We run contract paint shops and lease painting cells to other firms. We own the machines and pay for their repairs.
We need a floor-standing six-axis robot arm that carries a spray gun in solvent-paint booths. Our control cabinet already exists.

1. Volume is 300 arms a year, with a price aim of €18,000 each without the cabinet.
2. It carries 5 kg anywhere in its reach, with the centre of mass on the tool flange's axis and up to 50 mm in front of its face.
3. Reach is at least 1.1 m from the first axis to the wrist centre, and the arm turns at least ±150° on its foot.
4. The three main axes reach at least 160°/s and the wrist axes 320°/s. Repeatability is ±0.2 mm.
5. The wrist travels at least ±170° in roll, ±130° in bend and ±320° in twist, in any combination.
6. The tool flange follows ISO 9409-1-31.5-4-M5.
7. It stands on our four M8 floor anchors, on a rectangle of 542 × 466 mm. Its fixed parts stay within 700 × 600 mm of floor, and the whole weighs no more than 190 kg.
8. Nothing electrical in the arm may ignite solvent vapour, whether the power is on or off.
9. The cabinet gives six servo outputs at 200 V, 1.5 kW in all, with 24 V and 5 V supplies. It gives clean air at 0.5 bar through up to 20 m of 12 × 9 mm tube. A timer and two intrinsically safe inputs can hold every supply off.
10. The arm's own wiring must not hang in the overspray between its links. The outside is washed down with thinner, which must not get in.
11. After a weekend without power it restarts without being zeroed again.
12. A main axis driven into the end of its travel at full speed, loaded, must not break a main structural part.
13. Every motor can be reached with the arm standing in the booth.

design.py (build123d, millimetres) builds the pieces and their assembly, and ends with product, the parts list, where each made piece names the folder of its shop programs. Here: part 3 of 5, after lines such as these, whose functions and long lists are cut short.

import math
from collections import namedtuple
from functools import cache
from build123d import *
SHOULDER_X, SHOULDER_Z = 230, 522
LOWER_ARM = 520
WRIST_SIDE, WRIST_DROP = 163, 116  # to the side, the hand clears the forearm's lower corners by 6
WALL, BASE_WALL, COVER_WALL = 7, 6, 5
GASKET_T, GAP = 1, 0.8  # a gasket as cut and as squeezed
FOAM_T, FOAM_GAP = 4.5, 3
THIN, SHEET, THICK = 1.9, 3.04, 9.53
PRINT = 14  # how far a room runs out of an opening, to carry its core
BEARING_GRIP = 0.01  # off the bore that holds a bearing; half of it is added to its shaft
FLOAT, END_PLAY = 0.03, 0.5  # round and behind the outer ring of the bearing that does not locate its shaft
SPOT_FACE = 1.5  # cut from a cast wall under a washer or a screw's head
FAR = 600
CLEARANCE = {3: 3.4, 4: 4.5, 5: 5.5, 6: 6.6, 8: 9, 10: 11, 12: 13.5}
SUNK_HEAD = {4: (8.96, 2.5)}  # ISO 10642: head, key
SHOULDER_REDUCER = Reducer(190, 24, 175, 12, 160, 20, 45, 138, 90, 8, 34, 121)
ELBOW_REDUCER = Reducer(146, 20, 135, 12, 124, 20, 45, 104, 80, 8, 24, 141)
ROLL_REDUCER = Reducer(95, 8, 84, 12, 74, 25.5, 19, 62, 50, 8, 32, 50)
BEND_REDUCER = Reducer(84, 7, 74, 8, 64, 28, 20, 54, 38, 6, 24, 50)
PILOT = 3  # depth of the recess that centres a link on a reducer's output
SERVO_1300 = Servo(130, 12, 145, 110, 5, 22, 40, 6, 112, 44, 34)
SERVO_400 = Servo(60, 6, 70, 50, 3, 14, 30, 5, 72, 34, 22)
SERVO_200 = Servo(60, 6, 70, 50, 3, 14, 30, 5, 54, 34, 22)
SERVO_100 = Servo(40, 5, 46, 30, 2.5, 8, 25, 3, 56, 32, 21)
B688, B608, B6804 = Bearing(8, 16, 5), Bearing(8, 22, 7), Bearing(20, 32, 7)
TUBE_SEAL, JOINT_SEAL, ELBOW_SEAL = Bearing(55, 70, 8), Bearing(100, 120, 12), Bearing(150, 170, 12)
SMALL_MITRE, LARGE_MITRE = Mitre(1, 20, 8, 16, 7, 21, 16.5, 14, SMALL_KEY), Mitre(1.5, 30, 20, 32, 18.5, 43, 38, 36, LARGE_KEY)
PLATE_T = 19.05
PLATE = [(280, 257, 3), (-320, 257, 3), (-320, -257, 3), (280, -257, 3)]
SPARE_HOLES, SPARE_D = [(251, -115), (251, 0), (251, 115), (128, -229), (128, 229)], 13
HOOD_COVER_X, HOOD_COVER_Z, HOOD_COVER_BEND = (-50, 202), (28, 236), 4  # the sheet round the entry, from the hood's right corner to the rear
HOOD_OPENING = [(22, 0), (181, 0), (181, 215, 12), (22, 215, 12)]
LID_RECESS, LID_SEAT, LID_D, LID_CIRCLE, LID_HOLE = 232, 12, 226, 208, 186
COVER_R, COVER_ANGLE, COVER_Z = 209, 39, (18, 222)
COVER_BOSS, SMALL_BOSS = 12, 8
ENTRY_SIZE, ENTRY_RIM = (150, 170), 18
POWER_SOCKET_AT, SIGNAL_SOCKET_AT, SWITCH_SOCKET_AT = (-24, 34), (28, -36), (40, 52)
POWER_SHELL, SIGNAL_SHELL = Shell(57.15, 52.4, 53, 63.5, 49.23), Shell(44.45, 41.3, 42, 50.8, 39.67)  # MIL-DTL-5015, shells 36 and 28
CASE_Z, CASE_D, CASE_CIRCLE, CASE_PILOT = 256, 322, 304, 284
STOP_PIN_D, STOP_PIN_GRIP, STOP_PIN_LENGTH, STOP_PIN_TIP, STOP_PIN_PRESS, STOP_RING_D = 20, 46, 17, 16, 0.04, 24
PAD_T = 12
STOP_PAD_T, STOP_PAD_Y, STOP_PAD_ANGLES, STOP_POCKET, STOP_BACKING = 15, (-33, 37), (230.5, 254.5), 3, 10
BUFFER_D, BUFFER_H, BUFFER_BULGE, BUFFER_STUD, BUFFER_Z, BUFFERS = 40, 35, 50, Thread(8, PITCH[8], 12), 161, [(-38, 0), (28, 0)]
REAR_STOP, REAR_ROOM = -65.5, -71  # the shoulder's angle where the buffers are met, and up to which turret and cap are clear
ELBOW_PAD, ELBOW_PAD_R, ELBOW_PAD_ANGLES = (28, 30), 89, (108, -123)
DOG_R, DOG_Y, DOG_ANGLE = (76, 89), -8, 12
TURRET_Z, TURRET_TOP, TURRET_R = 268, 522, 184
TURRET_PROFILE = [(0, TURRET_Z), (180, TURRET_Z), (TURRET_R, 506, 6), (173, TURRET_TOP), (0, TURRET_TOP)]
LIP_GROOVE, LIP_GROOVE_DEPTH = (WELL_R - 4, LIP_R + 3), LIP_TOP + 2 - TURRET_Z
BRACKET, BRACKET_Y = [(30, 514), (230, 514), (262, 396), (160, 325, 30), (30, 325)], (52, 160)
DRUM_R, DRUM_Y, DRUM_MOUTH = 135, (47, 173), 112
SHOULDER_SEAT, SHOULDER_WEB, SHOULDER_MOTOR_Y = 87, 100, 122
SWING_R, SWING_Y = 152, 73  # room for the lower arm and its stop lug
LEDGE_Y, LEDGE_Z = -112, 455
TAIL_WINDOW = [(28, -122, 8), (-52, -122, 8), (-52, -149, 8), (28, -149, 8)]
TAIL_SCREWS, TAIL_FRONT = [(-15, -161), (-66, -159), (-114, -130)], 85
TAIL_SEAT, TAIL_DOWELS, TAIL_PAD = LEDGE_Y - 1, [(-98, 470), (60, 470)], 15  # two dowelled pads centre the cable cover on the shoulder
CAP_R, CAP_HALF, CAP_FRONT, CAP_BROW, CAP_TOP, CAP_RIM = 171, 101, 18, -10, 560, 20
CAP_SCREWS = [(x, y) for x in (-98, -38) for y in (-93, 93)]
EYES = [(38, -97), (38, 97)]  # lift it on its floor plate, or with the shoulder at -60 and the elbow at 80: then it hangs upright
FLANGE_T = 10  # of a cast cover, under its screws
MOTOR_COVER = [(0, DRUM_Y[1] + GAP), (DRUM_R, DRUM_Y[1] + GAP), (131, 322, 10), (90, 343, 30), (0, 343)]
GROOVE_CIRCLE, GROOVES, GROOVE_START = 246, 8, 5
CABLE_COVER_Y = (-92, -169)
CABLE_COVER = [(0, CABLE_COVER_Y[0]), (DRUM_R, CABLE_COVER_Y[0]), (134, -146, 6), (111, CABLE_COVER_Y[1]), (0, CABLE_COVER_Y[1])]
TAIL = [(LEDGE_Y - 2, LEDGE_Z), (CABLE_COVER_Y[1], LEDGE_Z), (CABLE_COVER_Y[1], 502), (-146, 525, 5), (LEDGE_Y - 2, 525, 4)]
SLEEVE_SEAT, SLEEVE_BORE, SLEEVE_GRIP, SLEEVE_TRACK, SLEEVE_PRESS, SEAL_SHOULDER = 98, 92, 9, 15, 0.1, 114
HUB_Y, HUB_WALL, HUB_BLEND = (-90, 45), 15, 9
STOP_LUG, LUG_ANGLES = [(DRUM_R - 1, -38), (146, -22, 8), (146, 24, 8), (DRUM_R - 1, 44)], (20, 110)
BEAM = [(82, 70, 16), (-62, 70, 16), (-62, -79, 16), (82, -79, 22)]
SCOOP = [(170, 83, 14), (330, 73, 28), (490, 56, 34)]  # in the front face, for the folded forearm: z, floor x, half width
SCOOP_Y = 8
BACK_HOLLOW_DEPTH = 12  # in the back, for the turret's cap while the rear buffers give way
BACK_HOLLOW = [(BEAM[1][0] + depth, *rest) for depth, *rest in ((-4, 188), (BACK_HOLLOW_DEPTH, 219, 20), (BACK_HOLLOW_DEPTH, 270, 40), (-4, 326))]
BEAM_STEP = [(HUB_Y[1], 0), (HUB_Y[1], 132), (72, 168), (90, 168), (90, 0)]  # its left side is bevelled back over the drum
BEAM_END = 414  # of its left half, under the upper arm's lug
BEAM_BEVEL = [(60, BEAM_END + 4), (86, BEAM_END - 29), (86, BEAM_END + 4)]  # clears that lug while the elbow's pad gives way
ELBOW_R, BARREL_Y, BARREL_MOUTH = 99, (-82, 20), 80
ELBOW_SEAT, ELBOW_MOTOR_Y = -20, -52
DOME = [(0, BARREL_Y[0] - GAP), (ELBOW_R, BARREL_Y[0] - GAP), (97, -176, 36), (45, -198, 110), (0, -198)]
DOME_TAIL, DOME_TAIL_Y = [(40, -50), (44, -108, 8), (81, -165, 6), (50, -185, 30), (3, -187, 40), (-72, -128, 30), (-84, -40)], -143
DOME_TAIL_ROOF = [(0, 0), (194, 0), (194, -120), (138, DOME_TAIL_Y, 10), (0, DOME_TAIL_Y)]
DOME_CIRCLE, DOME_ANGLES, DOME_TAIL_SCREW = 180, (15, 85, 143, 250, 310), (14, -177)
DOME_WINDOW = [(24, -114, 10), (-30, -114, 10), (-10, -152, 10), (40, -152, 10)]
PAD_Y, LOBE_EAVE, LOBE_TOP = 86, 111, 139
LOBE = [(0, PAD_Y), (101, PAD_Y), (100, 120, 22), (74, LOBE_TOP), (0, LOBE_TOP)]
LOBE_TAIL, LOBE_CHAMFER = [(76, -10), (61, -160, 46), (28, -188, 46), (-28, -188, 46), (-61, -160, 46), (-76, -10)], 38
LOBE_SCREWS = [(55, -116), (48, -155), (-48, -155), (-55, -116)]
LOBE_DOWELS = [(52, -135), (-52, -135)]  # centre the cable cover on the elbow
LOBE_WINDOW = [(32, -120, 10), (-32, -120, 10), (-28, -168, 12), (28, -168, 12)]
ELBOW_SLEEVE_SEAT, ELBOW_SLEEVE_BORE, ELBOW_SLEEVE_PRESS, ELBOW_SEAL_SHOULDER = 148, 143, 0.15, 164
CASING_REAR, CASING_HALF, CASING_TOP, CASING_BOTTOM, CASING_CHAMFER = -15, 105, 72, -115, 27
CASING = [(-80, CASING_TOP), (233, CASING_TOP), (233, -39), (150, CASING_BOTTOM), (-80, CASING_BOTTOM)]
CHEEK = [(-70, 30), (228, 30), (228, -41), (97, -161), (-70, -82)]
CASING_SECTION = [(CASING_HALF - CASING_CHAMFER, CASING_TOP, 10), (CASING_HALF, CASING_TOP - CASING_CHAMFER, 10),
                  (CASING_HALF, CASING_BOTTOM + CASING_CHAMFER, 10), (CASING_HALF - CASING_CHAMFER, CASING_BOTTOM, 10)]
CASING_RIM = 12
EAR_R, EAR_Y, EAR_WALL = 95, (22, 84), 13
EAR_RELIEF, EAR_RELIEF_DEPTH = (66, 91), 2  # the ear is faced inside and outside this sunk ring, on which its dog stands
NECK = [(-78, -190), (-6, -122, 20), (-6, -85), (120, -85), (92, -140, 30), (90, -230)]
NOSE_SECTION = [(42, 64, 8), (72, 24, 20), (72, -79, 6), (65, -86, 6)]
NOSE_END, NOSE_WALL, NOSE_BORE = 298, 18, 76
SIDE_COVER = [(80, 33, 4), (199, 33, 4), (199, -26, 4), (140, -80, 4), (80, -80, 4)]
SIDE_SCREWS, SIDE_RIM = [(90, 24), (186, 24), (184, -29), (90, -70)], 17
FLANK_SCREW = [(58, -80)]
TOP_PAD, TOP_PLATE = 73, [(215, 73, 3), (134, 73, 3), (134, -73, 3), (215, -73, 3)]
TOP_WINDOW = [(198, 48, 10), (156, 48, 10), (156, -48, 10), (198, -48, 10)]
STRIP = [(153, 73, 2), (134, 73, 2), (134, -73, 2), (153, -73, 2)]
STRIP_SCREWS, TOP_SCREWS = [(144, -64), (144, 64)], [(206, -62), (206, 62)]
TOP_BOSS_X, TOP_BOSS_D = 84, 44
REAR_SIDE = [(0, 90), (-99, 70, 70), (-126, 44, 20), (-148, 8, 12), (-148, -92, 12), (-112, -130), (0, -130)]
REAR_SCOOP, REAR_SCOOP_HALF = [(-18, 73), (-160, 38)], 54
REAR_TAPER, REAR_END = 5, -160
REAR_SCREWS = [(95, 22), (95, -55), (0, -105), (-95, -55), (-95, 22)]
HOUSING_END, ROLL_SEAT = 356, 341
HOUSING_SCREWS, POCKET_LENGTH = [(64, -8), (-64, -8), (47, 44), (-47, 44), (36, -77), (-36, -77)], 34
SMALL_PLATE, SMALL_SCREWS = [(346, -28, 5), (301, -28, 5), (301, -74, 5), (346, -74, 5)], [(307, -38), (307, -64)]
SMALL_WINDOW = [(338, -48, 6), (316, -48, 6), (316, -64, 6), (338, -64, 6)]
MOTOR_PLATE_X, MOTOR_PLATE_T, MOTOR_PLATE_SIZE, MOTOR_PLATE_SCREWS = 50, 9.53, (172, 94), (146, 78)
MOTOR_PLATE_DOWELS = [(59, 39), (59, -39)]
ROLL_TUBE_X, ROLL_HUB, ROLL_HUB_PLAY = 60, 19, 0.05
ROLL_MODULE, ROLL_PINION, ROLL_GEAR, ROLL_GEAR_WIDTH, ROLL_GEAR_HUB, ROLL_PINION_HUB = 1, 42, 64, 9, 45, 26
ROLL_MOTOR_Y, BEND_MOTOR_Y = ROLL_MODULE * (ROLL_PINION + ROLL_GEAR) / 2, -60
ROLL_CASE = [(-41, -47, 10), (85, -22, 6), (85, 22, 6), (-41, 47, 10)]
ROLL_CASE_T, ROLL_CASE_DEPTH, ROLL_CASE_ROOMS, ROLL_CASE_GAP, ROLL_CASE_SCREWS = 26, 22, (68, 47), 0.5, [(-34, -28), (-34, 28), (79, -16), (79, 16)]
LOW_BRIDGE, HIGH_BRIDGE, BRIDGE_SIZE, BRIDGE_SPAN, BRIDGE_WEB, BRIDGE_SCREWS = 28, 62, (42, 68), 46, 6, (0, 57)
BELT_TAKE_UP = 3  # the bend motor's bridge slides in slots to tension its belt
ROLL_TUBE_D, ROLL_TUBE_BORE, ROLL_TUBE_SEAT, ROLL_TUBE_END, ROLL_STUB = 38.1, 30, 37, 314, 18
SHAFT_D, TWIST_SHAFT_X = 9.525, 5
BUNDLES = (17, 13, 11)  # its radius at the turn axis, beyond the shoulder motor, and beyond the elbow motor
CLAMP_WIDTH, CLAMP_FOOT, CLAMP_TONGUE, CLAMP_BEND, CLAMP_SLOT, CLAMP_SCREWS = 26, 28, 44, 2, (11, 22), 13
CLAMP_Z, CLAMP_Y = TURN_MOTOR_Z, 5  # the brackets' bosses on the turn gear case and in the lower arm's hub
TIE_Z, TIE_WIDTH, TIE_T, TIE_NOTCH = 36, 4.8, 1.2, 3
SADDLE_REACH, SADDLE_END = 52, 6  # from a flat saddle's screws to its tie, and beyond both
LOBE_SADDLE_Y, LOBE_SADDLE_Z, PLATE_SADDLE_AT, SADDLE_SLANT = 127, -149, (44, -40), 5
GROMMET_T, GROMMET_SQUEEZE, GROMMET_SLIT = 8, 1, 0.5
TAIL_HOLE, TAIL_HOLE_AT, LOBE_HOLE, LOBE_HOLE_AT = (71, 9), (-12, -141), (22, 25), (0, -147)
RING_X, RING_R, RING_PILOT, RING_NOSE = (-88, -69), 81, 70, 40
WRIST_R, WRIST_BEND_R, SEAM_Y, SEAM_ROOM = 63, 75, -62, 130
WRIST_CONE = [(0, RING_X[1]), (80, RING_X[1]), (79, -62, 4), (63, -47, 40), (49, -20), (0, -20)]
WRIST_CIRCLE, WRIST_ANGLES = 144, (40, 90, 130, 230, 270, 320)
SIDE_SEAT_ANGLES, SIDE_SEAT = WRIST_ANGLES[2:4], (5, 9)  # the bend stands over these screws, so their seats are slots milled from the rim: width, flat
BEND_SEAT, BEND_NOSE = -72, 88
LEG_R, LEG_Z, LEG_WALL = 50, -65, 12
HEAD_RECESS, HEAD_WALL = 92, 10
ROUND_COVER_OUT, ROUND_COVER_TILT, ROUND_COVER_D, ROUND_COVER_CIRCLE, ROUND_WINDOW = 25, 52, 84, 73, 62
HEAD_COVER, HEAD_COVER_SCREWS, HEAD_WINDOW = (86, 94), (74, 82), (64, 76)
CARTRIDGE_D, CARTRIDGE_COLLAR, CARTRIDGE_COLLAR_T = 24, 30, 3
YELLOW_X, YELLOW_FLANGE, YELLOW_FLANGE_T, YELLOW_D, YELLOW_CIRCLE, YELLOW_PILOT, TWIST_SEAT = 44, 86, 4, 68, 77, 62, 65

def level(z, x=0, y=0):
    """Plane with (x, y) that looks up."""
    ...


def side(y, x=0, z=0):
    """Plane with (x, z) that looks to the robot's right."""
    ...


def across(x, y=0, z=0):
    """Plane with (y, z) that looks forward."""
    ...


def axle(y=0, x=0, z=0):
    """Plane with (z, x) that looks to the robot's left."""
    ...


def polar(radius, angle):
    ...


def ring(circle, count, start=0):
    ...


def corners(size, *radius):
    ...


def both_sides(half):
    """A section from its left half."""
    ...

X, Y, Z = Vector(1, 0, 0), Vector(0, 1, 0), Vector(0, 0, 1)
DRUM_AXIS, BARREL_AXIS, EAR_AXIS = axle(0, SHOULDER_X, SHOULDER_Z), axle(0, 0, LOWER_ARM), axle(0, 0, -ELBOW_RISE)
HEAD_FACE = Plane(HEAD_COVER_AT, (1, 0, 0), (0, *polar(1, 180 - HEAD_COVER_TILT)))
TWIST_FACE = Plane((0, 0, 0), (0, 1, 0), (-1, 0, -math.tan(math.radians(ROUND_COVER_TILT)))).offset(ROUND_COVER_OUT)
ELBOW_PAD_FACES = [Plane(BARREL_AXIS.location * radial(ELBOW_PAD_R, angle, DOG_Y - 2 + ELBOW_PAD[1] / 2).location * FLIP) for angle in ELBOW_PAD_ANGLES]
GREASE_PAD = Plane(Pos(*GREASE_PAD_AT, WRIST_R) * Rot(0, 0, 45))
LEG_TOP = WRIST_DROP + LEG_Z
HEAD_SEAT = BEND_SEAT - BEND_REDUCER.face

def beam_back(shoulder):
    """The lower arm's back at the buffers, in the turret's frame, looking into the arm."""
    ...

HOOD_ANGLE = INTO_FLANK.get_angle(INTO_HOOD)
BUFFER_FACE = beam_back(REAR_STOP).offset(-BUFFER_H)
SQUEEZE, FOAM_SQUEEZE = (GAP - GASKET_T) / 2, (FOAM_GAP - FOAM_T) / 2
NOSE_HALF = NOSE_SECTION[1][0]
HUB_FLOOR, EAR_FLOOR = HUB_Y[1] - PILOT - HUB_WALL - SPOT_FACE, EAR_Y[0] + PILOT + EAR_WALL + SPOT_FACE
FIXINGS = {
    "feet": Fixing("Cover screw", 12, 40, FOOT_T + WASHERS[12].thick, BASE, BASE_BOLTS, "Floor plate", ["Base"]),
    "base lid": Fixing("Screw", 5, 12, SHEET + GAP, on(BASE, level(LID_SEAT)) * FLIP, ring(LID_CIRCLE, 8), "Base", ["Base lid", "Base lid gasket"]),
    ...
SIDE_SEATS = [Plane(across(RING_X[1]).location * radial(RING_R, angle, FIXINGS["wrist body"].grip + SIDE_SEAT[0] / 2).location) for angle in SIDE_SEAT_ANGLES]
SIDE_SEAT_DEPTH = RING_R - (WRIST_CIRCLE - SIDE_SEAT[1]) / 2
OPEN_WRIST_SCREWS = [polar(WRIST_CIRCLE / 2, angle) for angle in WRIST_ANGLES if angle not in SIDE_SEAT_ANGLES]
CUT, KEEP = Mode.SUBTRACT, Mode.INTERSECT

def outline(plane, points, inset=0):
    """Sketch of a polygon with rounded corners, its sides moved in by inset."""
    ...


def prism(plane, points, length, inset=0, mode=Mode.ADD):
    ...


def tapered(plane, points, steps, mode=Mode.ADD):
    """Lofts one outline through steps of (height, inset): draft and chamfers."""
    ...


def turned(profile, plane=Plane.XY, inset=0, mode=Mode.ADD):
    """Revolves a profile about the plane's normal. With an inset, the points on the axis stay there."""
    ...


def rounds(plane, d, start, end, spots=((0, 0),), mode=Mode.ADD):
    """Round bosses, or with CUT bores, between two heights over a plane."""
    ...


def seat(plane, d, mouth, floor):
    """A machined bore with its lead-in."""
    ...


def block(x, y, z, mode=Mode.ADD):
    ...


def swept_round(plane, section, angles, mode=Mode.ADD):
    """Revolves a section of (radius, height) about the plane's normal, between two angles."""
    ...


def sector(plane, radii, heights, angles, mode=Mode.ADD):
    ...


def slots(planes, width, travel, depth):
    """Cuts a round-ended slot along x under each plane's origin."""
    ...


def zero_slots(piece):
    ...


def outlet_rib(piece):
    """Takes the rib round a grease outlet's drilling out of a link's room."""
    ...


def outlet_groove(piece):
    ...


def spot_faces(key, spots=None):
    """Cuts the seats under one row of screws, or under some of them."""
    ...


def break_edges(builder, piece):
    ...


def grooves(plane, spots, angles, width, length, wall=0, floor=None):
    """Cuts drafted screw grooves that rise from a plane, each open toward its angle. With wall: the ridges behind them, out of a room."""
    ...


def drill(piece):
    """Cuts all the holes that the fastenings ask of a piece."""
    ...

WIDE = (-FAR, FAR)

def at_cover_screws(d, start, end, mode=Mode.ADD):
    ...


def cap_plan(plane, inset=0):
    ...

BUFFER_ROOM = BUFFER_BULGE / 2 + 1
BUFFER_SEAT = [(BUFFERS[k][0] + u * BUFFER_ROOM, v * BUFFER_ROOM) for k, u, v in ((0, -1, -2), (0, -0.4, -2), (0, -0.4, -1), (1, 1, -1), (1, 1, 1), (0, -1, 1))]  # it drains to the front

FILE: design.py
BUFFER_SILL = [(BEAM[2][1] - 5, -2 * BUFFER_ROOM), (SWING_Y, -2 * BUFFER_ROOM), (SWING_Y, BUFFER_ROOM), (BEAM[2][1] - 5, BUFFER_ROOM)]
CAP_RELIEF = [(BEAM[2][1] - 2, BACK_HOLLOW_DEPTH - 1, 3), (BEAM[0][1] + 2, BACK_HOLLOW_DEPTH - 1, 3), (BEAM[0][1] + 6, 50), (BEAM[2][1] - 6, 50)]
PAD_ABUTMENT = [polar(SWING_R + out, STOP_PAD_ANGLES[1] + angle) for out, angle in ((1 - STOP_PAD_T, 0), (1 - STOP_PAD_T, 3), (1, 9), (1, 0))]


def around_stop_pad(radii, margin, mode=Mode.ADD):
    """A sector that reaches beyond the forward pad's sides and free end."""
    sector(DRUM_AXIS, radii, (STOP_PAD_Y[0] - margin, STOP_PAD_Y[1] + margin), (STOP_PAD_ANGLES[0] - math.degrees(margin / SWING_R), STOP_PAD_ANGLES[1]), mode)


@cache
def turret_skin():
    with BuildPart() as skin:
        turned(TURRET_PROFILE)
        rounds(DRUM_AXIS, 2 * SWING_R, -FAR, SWING_Y, mode=CUT)
        block(WIDE, (-FAR, LEDGE_Y), (LEDGE_Z, FAR), CUT)
        rounds(side(TAIL_SEAT), TAIL_PAD, -3, 0, TAIL_DOWELS)
        around_stop_pad((SWING_R - STOP_POCKET, SWING_R + 1), WALL)  # the rim of the forward pad's pocket, and its abutment
        around_stop_pad((DRUM_R, SWING_R), 1.5, CUT)
        prism(DRUM_AXIS.offset(STOP_PAD_Y[0]), PAD_ABUTMENT, STOP_PAD_Y[1] - STOP_PAD_Y[0])
        prism(side(BRACKET_Y[1]), BRACKET, BRACKET_Y[1] - BRACKET_Y[0])
        prism(BUFFER_FACE, BUFFER_SEAT, 2 * BUFFER_H, mode=CUT)
        prism(beam_back(REAR_ROOM).offset(-4), BUFFER_SILL, BUFFER_H, mode=CUT)
        rounds(DRUM_AXIS, 2 * DRUM_R, *DRUM_Y)
        rim = SHOULDER_REDUCER.flange / 2 + 2  # the bay of the shoulder reducer
        turned([(0, 0), (DRUM_R - WALL, 0), (DRUM_R - WALL - 1, SHOULDER_SEAT + 4, 5), (rim + 3, SHOULDER_SEAT + 4), (rim, SHOULDER_SEAT), (0, SHOULDER_SEAT)], DRUM_AXIS, mode=CUT)
    return skin.part

@cache
def turret_room():
    with BuildPart() as room:
        turned(TURRET_PROFILE, inset=WALL)
        rounds(DRUM_AXIS, 2 * (SWING_R + WALL), -FAR, SWING_Y + WALL, mode=CUT)
        block(WIDE, (-FAR, LEDGE_Y + WALL), (LEDGE_Z - GROMMET_T - 1, FAR), CUT)
        prism(side(BRACKET_Y[1] - WALL), BRACKET, BRACKET_Y[1] - BRACKET_Y[0] - 2 * WALL, inset=WALL)
        turned([(0, SHOULDER_SEAT), (DRUM_R - WALL, SHOULDER_SEAT), (DRUM_R - WALL, DRUM_Y[1] - 18, 4), (DRUM_MOUTH, DRUM_Y[1] - 15),
                (DRUM_MOUTH, DRUM_Y[1] + PRINT), (0, DRUM_Y[1] + PRINT)], DRUM_AXIS)
        turned([(0, DRUM_Y[0]), (DRUM_R + 1, DRUM_Y[0]), (DRUM_R + 1, SHOULDER_WEB), (100, SHOULDER_WEB, 5), (95, SHOULDER_MOTOR_Y - 6),
                (86, SHOULDER_MOTOR_Y), (0, SHOULDER_MOTOR_Y)], DRUM_AXIS, mode=CUT)
        rounds(Plane.XY, 2 * TURRET_R, TURRET_Z, TURRET_Z + 13, mode=CUT)
        rounds(Plane.XY, 18, TURRET_TOP - 18, TURRET_TOP, CAP_SCREWS, CUT)
        rounds(Plane.XY, 24, TURRET_TOP - 28, TURRET_TOP, EYES, CUT)
        around_stop_pad((SWING_R, SWING_R + STOP_BACKING), WALL, CUT)
        prism(BUFFER_FACE.offset(-STOP_BACKING), BUFFER_SEAT, 3 * BUFFER_H, inset=-WALL - 1, mode=CUT)
        prism(beam_back(REAR_ROOM).offset(-4 - WALL), BUFFER_SILL, 3 * BUFFER_H, inset=-WALL - 1, mode=CUT)
        sector(DRUM_AXIS, (SWING_R, SWING_R + 2 * WALL), (BUFFER_SEAT[0][0], BRACKET_Y[0] + WALL), (STOP_PAD_ANGLES[1], STOP_PAD_ANGLES[1] + 9), CUT)
        rounds(BUFFER_FACE, 20, -22, 0, BUFFERS, CUT)
        for y, z in BUFFERS:  # a rib under each buffer
            prism(side(y + WALL / 2), [(12, 505), (76, 482), (110, 426), (104, 421)], WALL, mode=CUT)
        rounds(side(TAIL_SEAT), 16, -14, 0, TAIL_DOWELS, CUT)
        rounds(level(LEDGE_Z), 16, -18, 0, TAIL_SCREWS, CUT)
        rounds(Plane.XY, CASE_PILOT - 6, TURRET_Z - PRINT, TURRET_Z + 20)
        extrude(cap_plan(level(TURRET_TOP - 20), CAP_RIM), 20 + PRINT)
        prism(level(LEDGE_Z - 20), TAIL_WINDOW, 20 + PRINT)
    return room.part


def make_turret():
    with BuildPart() as turret:
        add(turret_skin())
        break_edges(turret, "Turret")
        add(turret_room(), mode=CUT)
        seat(Plane.XY, CASE_PILOT, TURRET_Z, TURRET_Z + 15)
        seat(DRUM_AXIS, SHOULDER_REDUCER.body, SHOULDER_SEAT, SHOULDER_SEAT + SHOULDER_REDUCER.depth + 2)
        seat(DRUM_AXIS, SERVO_1300.spigot, SHOULDER_MOTOR_Y, SHOULDER_SEAT + SHOULDER_REDUCER.depth)
        sector(level(TURRET_Z), LIP_GROOVE, (0, LIP_GROOVE_DEPTH), (0, 360), CUT)
        zero_slots("Turret")
        drill("Turret")
    return turret.part


def cap_body(wall):
    foot = TURRET_TOP + GAP
    with BuildPart() as body:
        loft([cap_plan(level(foot - PRINT * bool(wall)), wall), cap_plan(level(CAP_TOP - wall), wall + 1)])
        prism(side(FAR / 2), [(CAP_FRONT + 7, foot), (CAP_BROW, CAP_TOP), (CAP_BROW, FAR), (FAR, FAR)], FAR, inset=-wall, mode=CUT)
        prism(Plane(beam_back(REAR_ROOM).location * side(0).location), CAP_RELIEF, -CAP_R, inset=-wall, mode=CUT)  # the brow is eased under the lower arm
        grooves(level(foot + FLANGE_T + SPOT_FACE), CAP_SCREWS, [math.copysign(90, y) for x, y in CAP_SCREWS], 20, 40, wall)
    return body.part


def make_turret_cap():
    with BuildPart() as cap:
        add(cap_body(0))
        add(cap_body(COVER_WALL), mode=CUT)
        spot_faces("cap")
        drill("Turret cap")
    return cap.part


def motor_cover_body(wall):
    foot = MOTOR_COVER[0][1]
    with BuildPart() as body:
        turned(MOTOR_COVER, axle(), inset=wall)
        if wall:
            rounds(axle(), 2 * (DRUM_R - 2 * wall), foot - PRINT, foot + 2 * wall)
        angles = [GROOVE_START + 360 * k / GROOVES for k in range(GROOVES)]
        grooves(axle(foot + FLANGE_T), FIXINGS["shoulder cover"].spots, angles, 24, 170, wall, floor=8)
    return body.part


def make_shoulder_motor_cover():
    with BuildPart() as cover:
        add(motor_cover_body(0))
        add(motor_cover_body(COVER_WALL), mode=CUT)
        drill("Shoulder motor cover")
    return cover.part


def cable_cover_body(wall):
    with BuildPart() as body:
        rounds(Plane.XY, 2 * (TURRET_R - wall), LEDGE_Z, FAR)
        block((0, SHOULDER_X - 60), WIDE, (LEDGE_Z, FAR))
        prism(across(-FAR / 2), TAIL, FAR, inset=wall, mode=KEEP)
        turned(CABLE_COVER, DRUM_AXIS, inset=wall)
        grooves(level(LEDGE_Z + FLANGE_T), TAIL_SCREWS, (-90, -105, -130), 16, 70, wall, floor=6)
        rounds(side(TAIL_SEAT), TAIL_PAD, 0, 13, TAIL_DOWELS, CUT if wall else Mode.ADD)
        if wall:
            block((-FAR, -90), WIDE, (0, FAR), CUT)
            rounds(DRUM_AXIS, SLEEVE_SEAT + 16, CABLE_COVER_Y[0] - SLEEVE_GRIP, CABLE_COVER_Y[0], mode=CUT)
            rounds(DRUM_AXIS, SLEEVE_SEAT - 4, CABLE_COVER_Y[0] - 20, CABLE_COVER_Y[0] + PRINT)
            prism(level(LEDGE_Z - PRINT), TAIL_WINDOW, PRINT + 8)
    return body.part


def make_shoulder_cable_cover():
    with BuildPart() as cover:
        add(cable_cover_body(0))
        break_edges(cover, "Shoulder cable cover")
        add(cable_cover_body(COVER_WALL), mode=CUT)
        seat(DRUM_AXIS, SLEEVE_SEAT, CABLE_COVER_Y[0], CABLE_COVER_Y[0] - SLEEVE_GRIP - 1)
        drill("Shoulder cable cover")
    return cover.part


def scoop(wall):
    loft([outline(level(z, x, SCOOP_Y), [(0, -half, 16), (0, half, 16), (40, half + 32), (40, -half - 32)], -wall) for z, x, half in SCOOP], mode=CUT)
    prism(side(BARREL_Y[1] - wall), BEAM_BEVEL, -PAD_Y, inset=-wall, mode=CUT)
    prism(across(-FAR / 2), BEAM_STEP, FAR, inset=-wall, mode=CUT)
    prism(side(FAR / 2), BACK_HOLLOW, FAR, inset=-wall, mode=CUT)


@cache
def lower_arm_skin():
    with BuildPart() as skin:
        prism(level(60), BEAM, LOWER_ARM - 60)
        scoop(0)
        prism(side(PAD_Y, 0, LOWER_ARM), LOBE_TAIL, 28)
        block(WIDE, (BARREL_Y[1], FAR), (BEAM_END, FAR), CUT)
        rounds(axle(), 2 * DRUM_R + 10, HUB_Y[1], FAR, mode=CUT)
        rounds(axle(), 2 * DRUM_R, *HUB_Y)
        fillet([edge for edge in skin.edges(Select.NEW) if edge.bounding_box().min.Y < HUB_Y[1] - 1], HUB_BLEND)
        swept_round(axle(), STOP_LUG, LUG_ANGLES)
        rounds(BARREL_AXIS, 2 * ELBOW_R, *BARREL_Y)
        prism(side(BARREL_Y[0], 0, LOWER_ARM), DOME_TAIL, -22)
        rim = ELBOW_REDUCER.flange / 2 + 2  # the bay of the elbow reducer
        turned([(0, 30), (ELBOW_R - WALL, 30), (ELBOW_R - WALL - 1, ELBOW_SEAT - 3, 4), (rim + 2, ELBOW_SEAT - 3), (rim, ELBOW_SEAT), (0, ELBOW_SEAT)], BARREL_AXIS, mode=CUT)
        for face, way in zip(ELBOW_PAD_FACES, (1, -1)):  # the abutments of the elbow's pads
            abutment = [(way * (ELBOW_PAD[0] / 2 + u), height) for u, height in ((0, -4), (0, PAD_T), (20, 19), (24, 2))]
            prism(Plane(face.location * side(-ELBOW_PAD[1] / 2 + 1).location), abutment, ELBOW_SEAT - BARREL_Y[1] - 4)
    return skin.part


@cache
def lower_arm_room():
    inner = DRUM_R - WALL
    with BuildPart() as room:
        prism(level(100), BEAM, LOWER_ARM - 135, inset=WALL)
        scoop(WALL)
        block(WIDE, (BARREL_Y[1] - WALL, FAR), (BEAM_END - WALL, FAR), CUT)
        rounds(axle(), 2 * (DRUM_R + WALL) + 10, HUB_Y[1] - WALL - 1, FAR, mode=CUT)
        rounds(BARREL_AXIS, 2 * (ELBOW_R - WALL), BARREL_Y[0] + 10, ELBOW_SEAT)
        turned([(0, 30), (ELBOW_R, 30), (ELBOW_R, ELBOW_SEAT - 11), (77, ELBOW_SEAT - 11, 4), (73, ELBOW_MOTOR_Y + 3, 6), (50, ELBOW_MOTOR_Y + 3),
                (46, ELBOW_MOTOR_Y), (0, ELBOW_MOTOR_Y)], BARREL_AXIS, mode=CUT)
        turned([(0, HUB_Y[0] - PRINT), (SEAL_SHOULDER / 2, HUB_Y[0] - PRINT), (SEAL_SHOULDER / 2, HUB_Y[0] + 16), (67, HUB_Y[0] + 16), (74, HUB_Y[0] + WALL),
                (inner, HUB_Y[0] + WALL, 5), (inner, HUB_Y[1] - WALL - 1, 5), (80, HUB_Y[1] - WALL - 1), (62, HUB_FLOOR), (0, HUB_FLOOR)], axle())
        block((-FAR, BEAM[1][0] + 40), WIDE, (BUFFER_Z - WALL, BUFFER_Z + WALL), CUT)  # a rib where the rear buffers strike
        outlet_rib("Lower arm")
        prism(side(HUB_Y[1], 0, -BUNDLES[1] - CLAMP_SLOT[0]), corners((CLAMP_WIDTH, 14), 4), HUB_Y[1] - CLAMP_Y, mode=CUT)
        rounds(BARREL_AXIS, 2 * BARREL_MOUTH, BARREL_Y[0] - PRINT, BARREL_Y[0] + 20)
        rounds(side(BARREL_Y[0], 0, LOWER_ARM), 16, -18, 0, FIXINGS["dome"].spots, CUT)
        prism(side(BARREL_Y[0] + 20, 0, LOWER_ARM), DOME_WINDOW, 20 + PRINT)
        prism(side(PAD_Y + PRINT, 0, LOWER_ARM), LOBE_WINDOW, 30 + PRINT)
    return room.part


def make_lower_arm():
    with BuildPart() as arm:
        add(lower_arm_skin())
        break_edges(arm, "Lower arm")
        add(lower_arm_room(), mode=CUT)
        seat(axle(), SHOULDER_REDUCER.output, HUB_Y[1], HUB_Y[1] - PILOT)
        seat(axle(), JOINT_SEAL.outside, HUB_Y[0], HUB_Y[0] + JOINT_SEAL.width)
        seat(BARREL_AXIS, ELBOW_REDUCER.body, ELBOW_SEAT, ELBOW_SEAT - ELBOW_REDUCER.depth - 2)
        seat(BARREL_AXIS, SERVO_400.spigot, ELBOW_MOTOR_Y, ELBOW_SEAT - ELBOW_REDUCER.depth)
        spot_faces("shoulder output")
        outlet_groove("Lower arm")
        zero_slots("Lower arm")
        drill("Lower arm")
    return arm.part


def dome_body(wall):
    foot = DOME[0][1]
    with BuildPart() as body:
        tapered(side(foot), DOME_TAIL, [(-PRINT * bool(wall), wall), (foot - DOME_TAIL_Y + 1, wall + 1)])
        turned(DOME_TAIL_ROOF, axle(), inset=wall, mode=KEEP)
        turned(DOME, axle(), inset=wall)
        if wall:
            rounds(axle(), 2 * (ELBOW_R - 2 * wall), foot + PRINT, foot - 2 * wall)
        grooves(side(foot - FLANGE_T), FIXINGS["dome"].spots, [90 - a for a in DOME_ANGLES] + [-90], 15, 110, wall, floor=6)
    return body.part


def make_elbow_motor_cover():
    with BuildPart() as cover:
        add(dome_body(0))
        add(dome_body(COVER_WALL), mode=CUT)
        drill("Elbow motor cover")
    return cover.part


def lobe_body(wall):
    foot = LOBE[0][1]
    with BuildPart() as body:
        tapered(side(0), LOBE_TAIL, [(-foot - wall, wall), (wall / 2 - LOBE_EAVE, wall + 1), (wall - LOBE_TOP, wall / 2 + LOBE_CHAMFER)])
        turned(LOBE, axle(), inset=wall)
        grooves(side(PAD_Y + FIXINGS["lobe"].grip), LOBE_SCREWS, (0, -15, 195, 180), 18, -40, wall)
        if wall:
            rounds(axle(), ELBOW_SLEEVE_SEAT + 16, foot, foot + SLEEVE_GRIP, mode=CUT)
            prism(side(LOBE_SADDLE_Y, 0, LOBE_SADDLE_Z), corners((CLAMP_WIDTH, 3 * SADDLE_END), 4), LOBE_SADDLE_Y - LOBE_TOP, mode=CUT)
            rounds(side(foot), 14, -12, 0, LOBE_DOWELS, CUT)
            rounds(axle(), ELBOW_SLEEVE_SEAT - 4, foot - PRINT, foot + 20)
            prism(side(foot + 8), LOBE_WINDOW, PRINT + 8)
    return body.part


def make_elbow_cable_cover():
    with BuildPart() as cover:
        add(lobe_body(0))
        break_edges(cover, "Elbow cable cover")
        add(lobe_body(COVER_WALL), mode=CUT)
        seat(axle(), ELBOW_SLEEVE_SEAT, PAD_Y, PAD_Y + SLEEVE_GRIP + 1)
        drill("Elbow cable cover")
    return cover.part


def chamfered_box(profile, right, left, wall):
    """A side profile between two flanks, with a broad chamfer round each and all edges rounded."""
    edge = CASING_CHAMFER + wall * 0.4
    with BuildPart() as box:
        tapered(side(0), profile, [(wall - left, edge), (edge - left, wall), (-right - edge, wall), (-right - wall, edge)])
        fillet(box.edges(), 10 - wall)
    return box.part


def casing_body(wall):
    with BuildPart() as body:
        add(chamfered_box(CASING, -CASING_HALF, CASING_HALF, wall))
        add(chamfered_box(CHEEK, EAR_Y[0] - 12, CASING_HALF - 1, wall))
        tapered(across(0), both_sides(NOSE_SECTION), [(150, wall - 5), (231, wall - 5), (243, wall), (NOSE_END - NOSE_WALL * bool(wall), wall)])
        block((-FAR, CASING_REAR + 2 * wall), WIDE, WIDE, CUT)
        rounds(EAR_AXIS, 2 * (EAR_R - wall), EAR_Y[0] + 1.5 * wall, EAR_Y[1] - wall)
        prism(side(EAR_Y[1] - wall - 3), NECK, EAR_Y[1] - EAR_Y[0] - 2.5 * wall - 6, inset=wall)
    return body.part


@cache
def upper_arm_skin():
    with BuildPart() as skin:
        add(casing_body(0))
        sector(EAR_AXIS.offset(EAR_Y[0]), EAR_RELIEF, (0, EAR_RELIEF_DEPTH), (0, 360), CUT)
        sector(EAR_AXIS, DOG_R, (DOG_Y, EAR_Y[0] + PILOT), (-DOG_ANGLE, DOG_ANGLE))  # the dog that meets the elbow's pads
        prism(level(TOP_PAD), TOP_PLATE, -6)
        turned([(0, CASING_TOP - 2), (TOP_BOSS_D / 2 + 2, CASING_TOP - 2), (TOP_BOSS_D / 2, CASING_TOP + 3), (0, CASING_TOP + 3)], level(0, TOP_BOSS_X))
    return skin.part


@cache
def upper_arm_room():
    with BuildPart() as room:
        add(casing_body(WALL - 1))
        prism(across(CASING_REAR - PRINT), both_sides(CASING_SECTION), PRINT + 20, inset=CASING_RIM)
        rounds(across(CASING_REAR), 16, -PRINT, 18, REAR_SCREWS, CUT)
        for y, z in corners(MOTOR_PLATE_SCREWS):  # ledges for the motor plate
            way = math.copysign(1, y)
            tip = (MOTOR_PLATE_DOWELS[0][0] if y > 0 else y) - 8 * way
            prism(across(MOTOR_PLATE_X), [(tip, z - 8, 6), (tip, z + 8, 6), (y + 30 * way, z + 8), (y + 30 * way, z - 8)], 10, mode=CUT)
        for y in (-CASING_HALF, CASING_HALF):
            rounds(side(y), 14, -16, 16, SIDE_SCREWS, CUT)
        rounds(side(-CASING_HALF), 14, -16, 0, FLANK_SCREW, CUT)
        rounds(level(TOP_PAD), 16, -18, 0, STRIP_SCREWS + TOP_SCREWS, CUT)
        turned([(0, EAR_Y[0]), (68, EAR_Y[0]), (52, EAR_FLOOR), (0, EAR_FLOOR)], EAR_AXIS, mode=CUT)
        outlet_rib("Upper arm")
        rounds(EAR_AXIS, ELBOW_SEAL.outside + 14, EAR_Y[1] - 15, EAR_Y[1], mode=CUT)
        rounds(EAR_AXIS, ELBOW_SEAL_SHOULDER, EAR_Y[1] - 20, EAR_Y[1] + PRINT)
        rounds(across(NOSE_END), NOSE_BORE, -NOSE_WALL - 2, PRINT)
        prism(side(CASING_HALF + PRINT), [(x, z, SIDE_RIM + 10) for x, z, r in SIDE_COVER], 2 * (CASING_HALF + PRINT), inset=SIDE_RIM)
        prism(level(TOP_PAD - 20), TOP_WINDOW, 20 + PRINT)
    return room.part


def make_upper_arm():
    with BuildPart() as arm:
        add(upper_arm_skin())
        add(upper_arm_room(), mode=CUT)
        seat(EAR_AXIS, ELBOW_REDUCER.output, EAR_Y[0], EAR_Y[0] + PILOT)
        seat(EAR_AXIS, ELBOW_SEAL.outside, EAR_Y[1], EAR_Y[1] - ELBOW_SEAL.width)
        spot_faces("elbow output")
        outlet_groove("Upper arm")
        zero_slots("Upper arm")
        drill("Upper arm")
    return arm.part


def rear_body(wall):
    foot = CASING_REAR - GAP
    with BuildPart() as body:
        tapered(across(0), both_sides(CASING_SECTION), [(foot + PRINT * bool(wall), wall), (REAR_END, wall + REAR_TAPER)])
        prism(side(FAR / 2), [(x or FAR, *rest) for x, *rest in REAR_SIDE], FAR, inset=wall, mode=KEEP)
        scoop = [(REAR_SCOOP_HALF - 4, 0, 6), (REAR_SCOOP_HALF + 16, 70)]
        loft([outline(across(x, 0, z), both_sides(scoop), -wall) for x, z in REAR_SCOOP[:2]], mode=CUT)
        grooves(across(foot - FLANGE_T - SPOT_FACE), REAR_SCREWS, (0, 0, -90, 180, 180), 24, -135, wall, floor=7)
    return body.part


def make_rear_cover():
    with BuildPart() as cover:
        add(rear_body(0))
        add(rear_body(COVER_WALL), mode=CUT)
        spot_faces("rear cover")
        drill("Rear cover")
    return cover.part


@cache
def forearm_housing_skin():
    with BuildPart() as skin:
        prism(across(NOSE_END), both_sides(NOSE_SECTION), HOUSING_END - NOSE_END)
        turned([(0, NOSE_END), (120, NOSE_END), (120, HOUSING_END - 10), (RING_R, HOUSING_END), (0, HOUSING_END)], across(0), mode=KEEP)
        for y in (FOAM_GAP - NOSE_HALF, NOSE_HALF):
            prism(side(y), SMALL_PLATE, FOAM_GAP, inset=-1.5, mode=CUT)
            rounds(side(y), SMALL_BOSS, 0, FOAM_GAP, SMALL_SCREWS)
        grooves(across(NOSE_END + FLANGE_T), HOUSING_SCREWS[:2], (0, 180), 18, POCKET_LENGTH, floor=8)
        grooves(across(NOSE_END + FLANGE_T), HOUSING_SCREWS[2:], (40, 140, -90, -90), 18, 55, floor=8)
    return skin.part


@cache
def forearm_housing_room():
    half = NOSE_HALF + PRINT
    with BuildPart() as room:
        rounds(across(0), ROLL_REDUCER.body - 6, NOSE_END - PRINT, HOUSING_END + PRINT)
        prism(side(half), SMALL_WINDOW, 2 * half)
        prism(level(-79, 317), corners((22, 38), 6), 133)
        prism(level(-78, 332), corners((34, 34), 6), 22)
    return room.part


def make_forearm_housing():
    with BuildPart() as housing:
        add(forearm_housing_skin())
        add(forearm_housing_room(), mode=CUT)
        seat(across(0), ROLL_REDUCER.flange + 3, HOUSING_END, ROLL_SEAT)
        seat(across(0), ROLL_REDUCER.body, ROLL_SEAT, NOSE_END - 1)
        drill("Forearm housing")
    return housing.part


def wrist_bend(wall):
    """A quarter of a ring, from the roll axis round to the bend axis."""
    with BuildPart() as bend:
        with BuildSketch(across(-WRIST_BEND_R)):
            Circle(WRIST_R - 1 - wall)
        revolve(axis=Axis((-WRIST_BEND_R, -WRIST_BEND_R, 0), -Z), revolution_arc=90)
    return bend.part


@cache
def wrist_body_skin():
    with BuildPart() as skin:
        add(wrist_bend(0))
        block((RING_X[1], FAR), (SEAM_Y, FAR), WIDE, KEEP)
        turned([(0, SEAM_Y), (WRIST_R, SEAM_Y), (WRIST_R, SEAM_Y + 14, 40), (48, SEAM_Y + 40), (0, SEAM_Y + 40)], axle())
        turned(WRIST_CONE, across(0))
        rounds(axle(), SEAM_ROOM, SEAM_Y, -FAR, mode=CUT)
        rounds(axle(), BEND_NOSE, BEND_SEAT, SEAM_Y)
        tapered(GREASE_PAD, corners((34, 16), 7), [(-12, -8), (0, 0)])
        grooves(across(RING_X[1] + FIXINGS["wrist body"].grip + SPOT_FACE), FIXINGS["wrist body"].spots, WRIST_ANGLES, 15, 26 - SPOT_FACE, floor=6)
    return skin.part


@cache
def wrist_body_room():
    with BuildPart() as room:
        add(wrist_bend(WALL))
        block((RING_X[1] + 9, FAR), (SEAM_Y + 7, FAR), WIDE, KEEP)
        rounds(across(0), 26, RING_X[1], -30, FIXINGS["wrist body"].spots, CUT)
        rounds(across(0), RING_PILOT - 4, RING_X[1] - PRINT, -20)
        rounds(axle(), BEND_REDUCER.body - 4, BEND_SEAT - PRINT, -40)
    return room.part


def make_wrist_body():
    with BuildPart() as body:
        add(wrist_body_skin())
        break_edges(body, "Wrist body")
        add(wrist_body_room(), mode=CUT)
        seat(across(0), RING_PILOT, RING_X[1], RING_X[1] + 10)
        seat(axle(), BEND_REDUCER.body, BEND_SEAT, SEAM_Y + 8)
        spot_faces("wrist body", OPEN_WRIST_SCREWS)
        slots(SIDE_SEATS, *SIDE_SEAT, SIDE_SEAT_DEPTH)
        drill("Wrist body")
    return body.part


def head_bend(wall):
    """Round sections that swing from the bend seam down to the leg."""
    start, height = SEAM_Y - 1, -LEG_Z
    reach = WRIST_SIDE + start
    with BuildPart() as bend:
        for angle in range(0, 91, 15):
            cos, sin = polar(1, angle)
            inner = Vector(0, start - (reach - LEG_R) * sin, LEG_Z + (height - WRIST_R) * cos)
            outer = Vector(0, start - (reach + LEG_R) * sin, LEG_Z + (height + WRIST_R) * cos)
            with BuildSketch(Plane((inner + outer) / 2, inner - outer, X.cross(outer - inner))):
                Circle((outer - inner).length / 2 - wall)
        loft()
    return bend.part


LEG_AXIS = level(0, 0, -WRIST_SIDE)


@cache
def bending_head_skin():
    with BuildPart() as skin:
        add(head_bend(0))
        tapered(HEAD_FACE, corners(HEAD_COVER, 7), [(0, 0), (-13, 0), (-42, 9)])
        prism(HEAD_FACE, corners((FAR, FAR)), 100, mode=CUT)
    return skin.part


@cache
def bending_head_room():
    with BuildPart() as room:
        add(head_bend(WALL))
        prism(HEAD_FACE.offset(-WALL), corners((FAR, FAR)), 100, mode=CUT)
        prism(HEAD_FACE.offset(PRINT), corners(HEAD_WINDOW, 14), -PRINT - 26)
        block(WIDE, (-FAR, HEAD_SEAT - HEAD_WALL), (LEG_Z + LEG_WALL + 2, FAR), KEEP)
        rounds(axle(), B608.outside + 7, HEAD_SEAT, SMALL_MITRE.back - WRIST_SIDE, mode=CUT)
    return room.part


def make_bending_head():
    with BuildPart() as head:
        add(bending_head_skin())
        break_edges(head, "Bending head")
        add(bending_head_room(), mode=CUT)
        seat(axle(), HEAD_RECESS, SEAM_Y - 1, HEAD_SEAT + PILOT)
        seat(axle(), BEND_REDUCER.output, HEAD_SEAT + PILOT, HEAD_SEAT)
        seat(axle(), floating_bore(B608), HEAD_SEAT, SMALL_MITRE.back - WRIST_SIDE - 1)
        seat(LEG_AXIS, CARTRIDGE_D, LEG_Z, LEG_Z + LEG_WALL + 3)
        drill("Bending head")
    return head.part


LEG = [(0, LEG_TOP), (LEG_R, LEG_TOP), (LEG_R - 3, -46, 44), (0, -46)]


@cache
def twist_housing_skin():
    with BuildPart() as skin:
        turned(LEG)
        turned([(0, -5), (YELLOW_FLANGE / 2 + 1, -5), (YELLOW_FLANGE / 2, YELLOW_X), (0, YELLOW_X)], across(0))
        rounds(TWIST_FACE, ROUND_COVER_D, -ROUND_COVER_OUT, 0)
        prism(TWIST_FACE, corners((FAR, FAR)), 100, mode=CUT)
        rounds(across(0), YELLOW_FLANGE + 4, YELLOW_X, FAR, mode=CUT)
    return skin.part


@cache
def twist_housing_room():
    with BuildPart() as room:
        turned(LEG, inset=WALL)
        prism(TWIST_FACE.offset(-11), corners((FAR, FAR)), 100, mode=CUT)
        rounds(TWIST_FACE, ROUND_WINDOW, -22, PRINT)
        block((-FAR, YELLOW_X - 14), WIDE, (-FAR, LEG_TOP - LEG_WALL), KEEP)
        rounds(across(0), YELLOW_PILOT - 6, 0, YELLOW_X + PRINT)
    return room.part


def make_twist_housing():
    with BuildPart() as housing:
        add(twist_housing_skin())
        add(twist_housing_room(), mode=CUT)
        seat(Plane.XY, CARTRIDGE_COLLAR + 1, LEG_TOP, LEG_TOP - CARTRIDGE_COLLAR_T)
        seat(Plane.XY, CARTRIDGE_D, LEG_TOP - CARTRIDGE_COLLAR_T, LEG_TOP - LEG_WALL - 1)
        seat(across(0), YELLOW_PILOT, YELLOW_X, YELLOW_X - 5)
        drill("Twist housing")
    return housing.part

# ---- Plates and gaskets

def flat_piece(name, shape, thickness, window=None):
    """A piece cut from sheet: an outline, a window and the holes of its screws."""
    with BuildPart() as piece:
        extrude(shape, thickness, dir=Z)
        if window:
            extrude(window, thickness, dir=Z, mode=CUT)
        drill(name)
    return piece.part


def flat(points, inset=0):
    return outline(Plane.XY, points, inset)


def discs(d, spots=((0, 0),)):
    with BuildSketch() as sketch:
        with Locations(*spots):
            Circle(d / 2)
    return sketch.sketch


def make_floor_plate():
    with BuildPart() as plate:
        add(flat_piece("Floor plate", flat(PLATE), PLATE_T))
        for spot in SPARE_HOLES:
            seat(level(0, *spot), SPARE_D, PLATE_T, 0)
        break_edges(plate, "Floor plate")
    return plate.part


def make_base_cover():
    with BuildPart() as cover:
        sector(Plane.XY, (COVER_R + FOAM_GAP, COVER_R + FOAM_GAP + SHEET), COVER_Z, (-COVER_ANGLE, COVER_ANGLE))
        drill("Base cover")
    return cover.part


def make_base_cover_gasket():
    with BuildPart() as gasket:
        sector(Plane.XY, (COVER_R + FOAM_SQUEEZE, COVER_R + FOAM_SQUEEZE + FOAM_T), COVER_Z, (-COVER_ANGLE, COVER_ANGLE))
        at_cover_screws(COVER_BOSS + 1, -FOAM_T, FOAM_T, CUT)
    return gasket.part


def make_hood_cover():
    cos, sin = polar(1, HOOD_ANGLE)
    front, rear = HOOD_COVER_X
    section = [(rear, 0), (0, 0, HOOD_COVER_BEND), (front * cos, -front * sin), (front * cos - THIN * sin, -front * sin - THIN * cos),
               (-THIN * sin / (1 + cos), -THIN, HOOD_COVER_BEND + THIN), (rear, -THIN)]
    with BuildPart() as cover:
        prism(side(HOOD_COVER_Z[1]), section, HOOD_COVER_Z[1] - HOOD_COVER_Z[0])
        prism(Plane.XY, HOOD_OPENING, -THIN, mode=CUT)
        drill("Hood cover")
    return cover.part


def make_base_lid():
    return flat_piece("Base lid", discs(LID_D), SHEET)


def make_base_lid_gasket():
    return flat_piece("Base lid gasket", discs(LID_D), GASKET_T, discs(LID_HOLE))


def make_entry_plate():
    return flat_piece("Entry plate", flat(corners(ENTRY_SIZE, 8)), THICK, discs(POWER_SHELL.hole, [POWER_SOCKET_AT]) + discs(SIGNAL_SHELL.hole, [SIGNAL_SOCKET_AT]))


def make_entry_gasket():
    return flat_piece("Entry gasket", flat(corners(ENTRY_SIZE, 8)), GASKET_T, flat(corners(ENTRY_SIZE, ENTRY_RIM + 6), ENTRY_RIM))


def socket_flange(shell):
    return corners((shell.side,) * 2, 4)


def make_power_socket_gasket():
    return flat_piece("Power socket gasket", flat(socket_flange(POWER_SHELL)), GASKET_T, discs(POWER_SHELL.hole))


def make_socket_gasket():
    return flat_piece("Socket gasket", flat(socket_flange(SIGNAL_SHELL)), GASKET_T, discs(SIGNAL_SHELL.hole))


def make_cap_gasket():
    return flat_piece("Cap gasket", cap_plan(Plane.XY), GASKET_T, cap_plan(Plane.XY, CAP_RIM))


def make_shoulder_gasket():
    return flat_piece("Shoulder gasket", discs(2 * DRUM_R), GASKET_T, discs(2 * DRUM_MOUTH))


def make_dome_gasket():
    with BuildSketch() as shape:
        Circle(ELBOW_R)
        add(flat(DOME_TAIL))
        Circle(BARREL_MOUTH, mode=CUT)
    return flat_piece("Dome gasket", shape.sketch, GASKET_T, flat(DOME_WINDOW))


def make_rear_gasket():
    return flat_piece("Rear gasket", flat(both_sides(CASING_SECTION)), GASKET_T, flat(both_sides(CASING_SECTION), CASING_RIM + 5))


def make_side_cover():
    return flat_piece("Side cover", flat(SIDE_COVER), THIN)


def make_side_gasket():
    return flat_piece("Side gasket", flat(SIDE_COVER), GASKET_T, flat(SIDE_COVER, SIDE_RIM))


def make_top_plate():
    d = FIXINGS["top plate"].d
    with BuildPart() as plate:
        add(flat_piece("Top plate", flat(TOP_PLATE), SHEET))
        with Locations(*[(*spot, SHEET) for spot in TOP_SCREWS]):
            CounterSinkHole(CLEARANCE[d] / 2, SUNK_HEAD[d][0] / 2, counter_sink_angle=90)
    return plate.part


def make_top_gasket():
    return flat_piece("Top gasket", flat(TOP_PLATE), GASKET_T, flat(TOP_WINDOW))


def make_hose_strip():
    return flat_piece("Hose strip", flat(STRIP), THIN)


def make_forearm_plate():
    return flat_piece("Forearm plate", flat(SMALL_PLATE), THIN)


def make_forearm_gasket():
    with BuildSketch() as windows:
        add(flat(SMALL_WINDOW))
        add(discs(SMALL_BOSS + 0.5, SMALL_SCREWS))
    return flat_piece("Forearm gasket", flat(SMALL_PLATE, -1), FOAM_T, windows.sketch)


def make_head_cover():
    return flat_piece("Head cover", flat(corners(HEAD_COVER, 7)), SHEET)


def make_round_cover():
    return flat_piece("Round cover", discs(ROUND_COVER_D), SHEET)


def make_round_gasket():
    return flat_piece("Round gasket", discs(ROUND_COVER_D), GASKET_T, discs(ROUND_WINDOW))


def make_head_gasket():
    return flat_piece("Head gasket", flat(corners(HEAD_COVER, 7)), GASKET_T, flat(corners(HEAD_WINDOW, 14)))


def make_stop_pad():
    with BuildPart() as pad:
        around_stop_pad((SWING_R - STOP_PAD_T, SWING_R), 0)
    return pad.part


def make_stop_ring():
    return flat_piece("Stop ring", discs(STOP_RING_D), PAD_T, discs(STOP_PIN_TIP - 1))


def make_elbow_stop_pad():
    return flat_piece("Elbow stop pad", flat(corners(ELBOW_PAD, 2)), PAD_T)


def cable_grommet(name, window, size, at):
    """A slit rubber block that is laid round the harness and squeezed into a cast window. The purge air passes between the cables."""
    with BuildSketch() as hole:
        with Locations(at):
            RectangleRounded(*size, 3)
            Rectangle(GROMMET_SLIT, FAR, align=(Align.CENTER, Align.MIN))
    return flat_piece(name, flat(window, -GROMMET_SQUEEZE), GROMMET_T, hole.sketch)


def make_shoulder_cable_grommet():
    return cable_grommet("Shoulder cable grommet", TAIL_WINDOW, TAIL_HOLE, TAIL_HOLE_AT)


def make_elbow_cable_grommet():
    return cable_grommet("Elbow cable grommet", LOBE_WINDOW, LOBE_HOLE, LOBE_HOLE_AT)


def clamp_slots():
    with BuildSketch() as slots:
        with Locations(*[(sum(CLAMP_SLOT) / 2, y) for x, y in ring(CLAMP_SCREWS, 2, 90)]):
            SlotCenterToCenter(CLAMP_SLOT[1] - CLAMP_SLOT[0], CLEARANCE[4])
    return slots.sketch


def make_cable_clamp_bracket():
    section = [(0, 0, CLAMP_BEND + THIN), (CLAMP_FOOT, 0), (CLAMP_FOOT, THIN), (THIN, THIN, CLAMP_BEND), (THIN, CLAMP_TONGUE), (0, CLAMP_TONGUE)]
    with BuildPart() as bracket:
        prism(side(CLAMP_WIDTH / 2), section, CLAMP_WIDTH)
        extrude(clamp_slots(), THIN, mode=CUT)
        with Locations(*[(0, way * CLAMP_WIDTH / 2, TIE_Z) for way in (1, -1)]):
            Box(4 * THIN, 2 * TIE_NOTCH, TIE_WIDTH + 1, mode=CUT)
    return bracket.part


def make_cable_saddle():
    with BuildSketch() as shape:
        with Locations((SADDLE_REACH / 2, 0)):
            RectangleRounded(SADDLE_REACH + 2 * SADDLE_END, CLAMP_WIDTH, 3)
        with Locations(*[(SADDLE_REACH, way * CLAMP_WIDTH / 2) for way in (1, -1)]):
            Rectangle(TIE_WIDTH + 1, 2 * TIE_NOTCH, mode=CUT)
    return flat_piece("Cable saddle", shape.sketch, SHEET)


# ---- Milled mounts of the wrist motors
BELT_SLOTS = [(BEND_MOTOR_Y, z) for y, z in FIXINGS["bend bridge"].spots]


def make_motor_plate():
    with BuildPart() as plate:
        prism(Plane.XY, corners(MOTOR_PLATE_SIZE, 10), MOTOR_PLATE_T)
        rounds(Plane.XY, B6804.outside - 3, 0, MOTOR_PLATE_T, mode=CUT)
        seat(Plane.XY, floating_bore(B6804), MOTOR_PLATE_T, MOTOR_PLATE_T - B6804.width - END_PLAY)
        seat(level(0, ROLL_MOTOR_Y), SERVO_200.spigot, 0, MOTOR_PLATE_T + 1)
        drill("Motor plate")
        slots([level(MOTOR_PLATE_T, *spot) for spot in BELT_SLOTS], CLEARANCE[5], BELT_TAKE_UP, MOTOR_PLATE_T)
    return plate.part


def make_roll_gear_case():
    with BuildPart() as case:
        prism(Plane.XY, ROLL_CASE, ROLL_CASE_T)
        for room, y in zip(ROLL_CASE_ROOMS, (0, ROLL_MOTOR_Y)):
            rounds(level(0, y), room, 0, ROLL_CASE_DEPTH, mode=CUT)
        Hole(ROLL_GEAR_HUB / 2 + ROLL_CASE_GAP)
        drill("Roll gear case")
    return case.part


def motor_bridge(name, height):
    with BuildPart() as bridge:
        prism(Plane.XY, corners(BRIDGE_SIZE), height)
        block(WIDE, (-BRIDGE_SPAN / 2, BRIDGE_SPAN / 2), (BRIDGE_WEB, height), CUT)
        seat(Plane.XY, SERVO_100.spigot, 0, BRIDGE_WEB + 1)
        drill(name)
    return bridge.part


def make_bend_motor_bridge():
    return motor_bridge("Bend motor bridge", LOW_BRIDGE)


def make_twist_motor_bridge():
    return motor_bridge("Twist motor bridge", HIGH_BRIDGE)


# ---- Turned pieces. Outside and bore are steps along z: [start, (diameter, end), (diameter, end), ...]

def journal(bearing):
    return bearing.bore + BEARING_GRIP / 2


def bearing_bore(bearing):
    return bearing.outside - BEARING_GRIP


def floating_bore(bearing):
    return bearing.outside + FLOAT


def shaft_steps(length, first, last):
    """Bright bar with a seat for a bearing and a hub at each end."""
    return [0, (journal(B688), first), (SHAFT_D, length - last), (journal(B688), length)], None


GEAR_SEAT = SMALL_MITRE.back - SMALL_MITRE.front
ROLL_TUBE_LENGTH = ROLL_TUBE_END - ROLL_TUBE_X
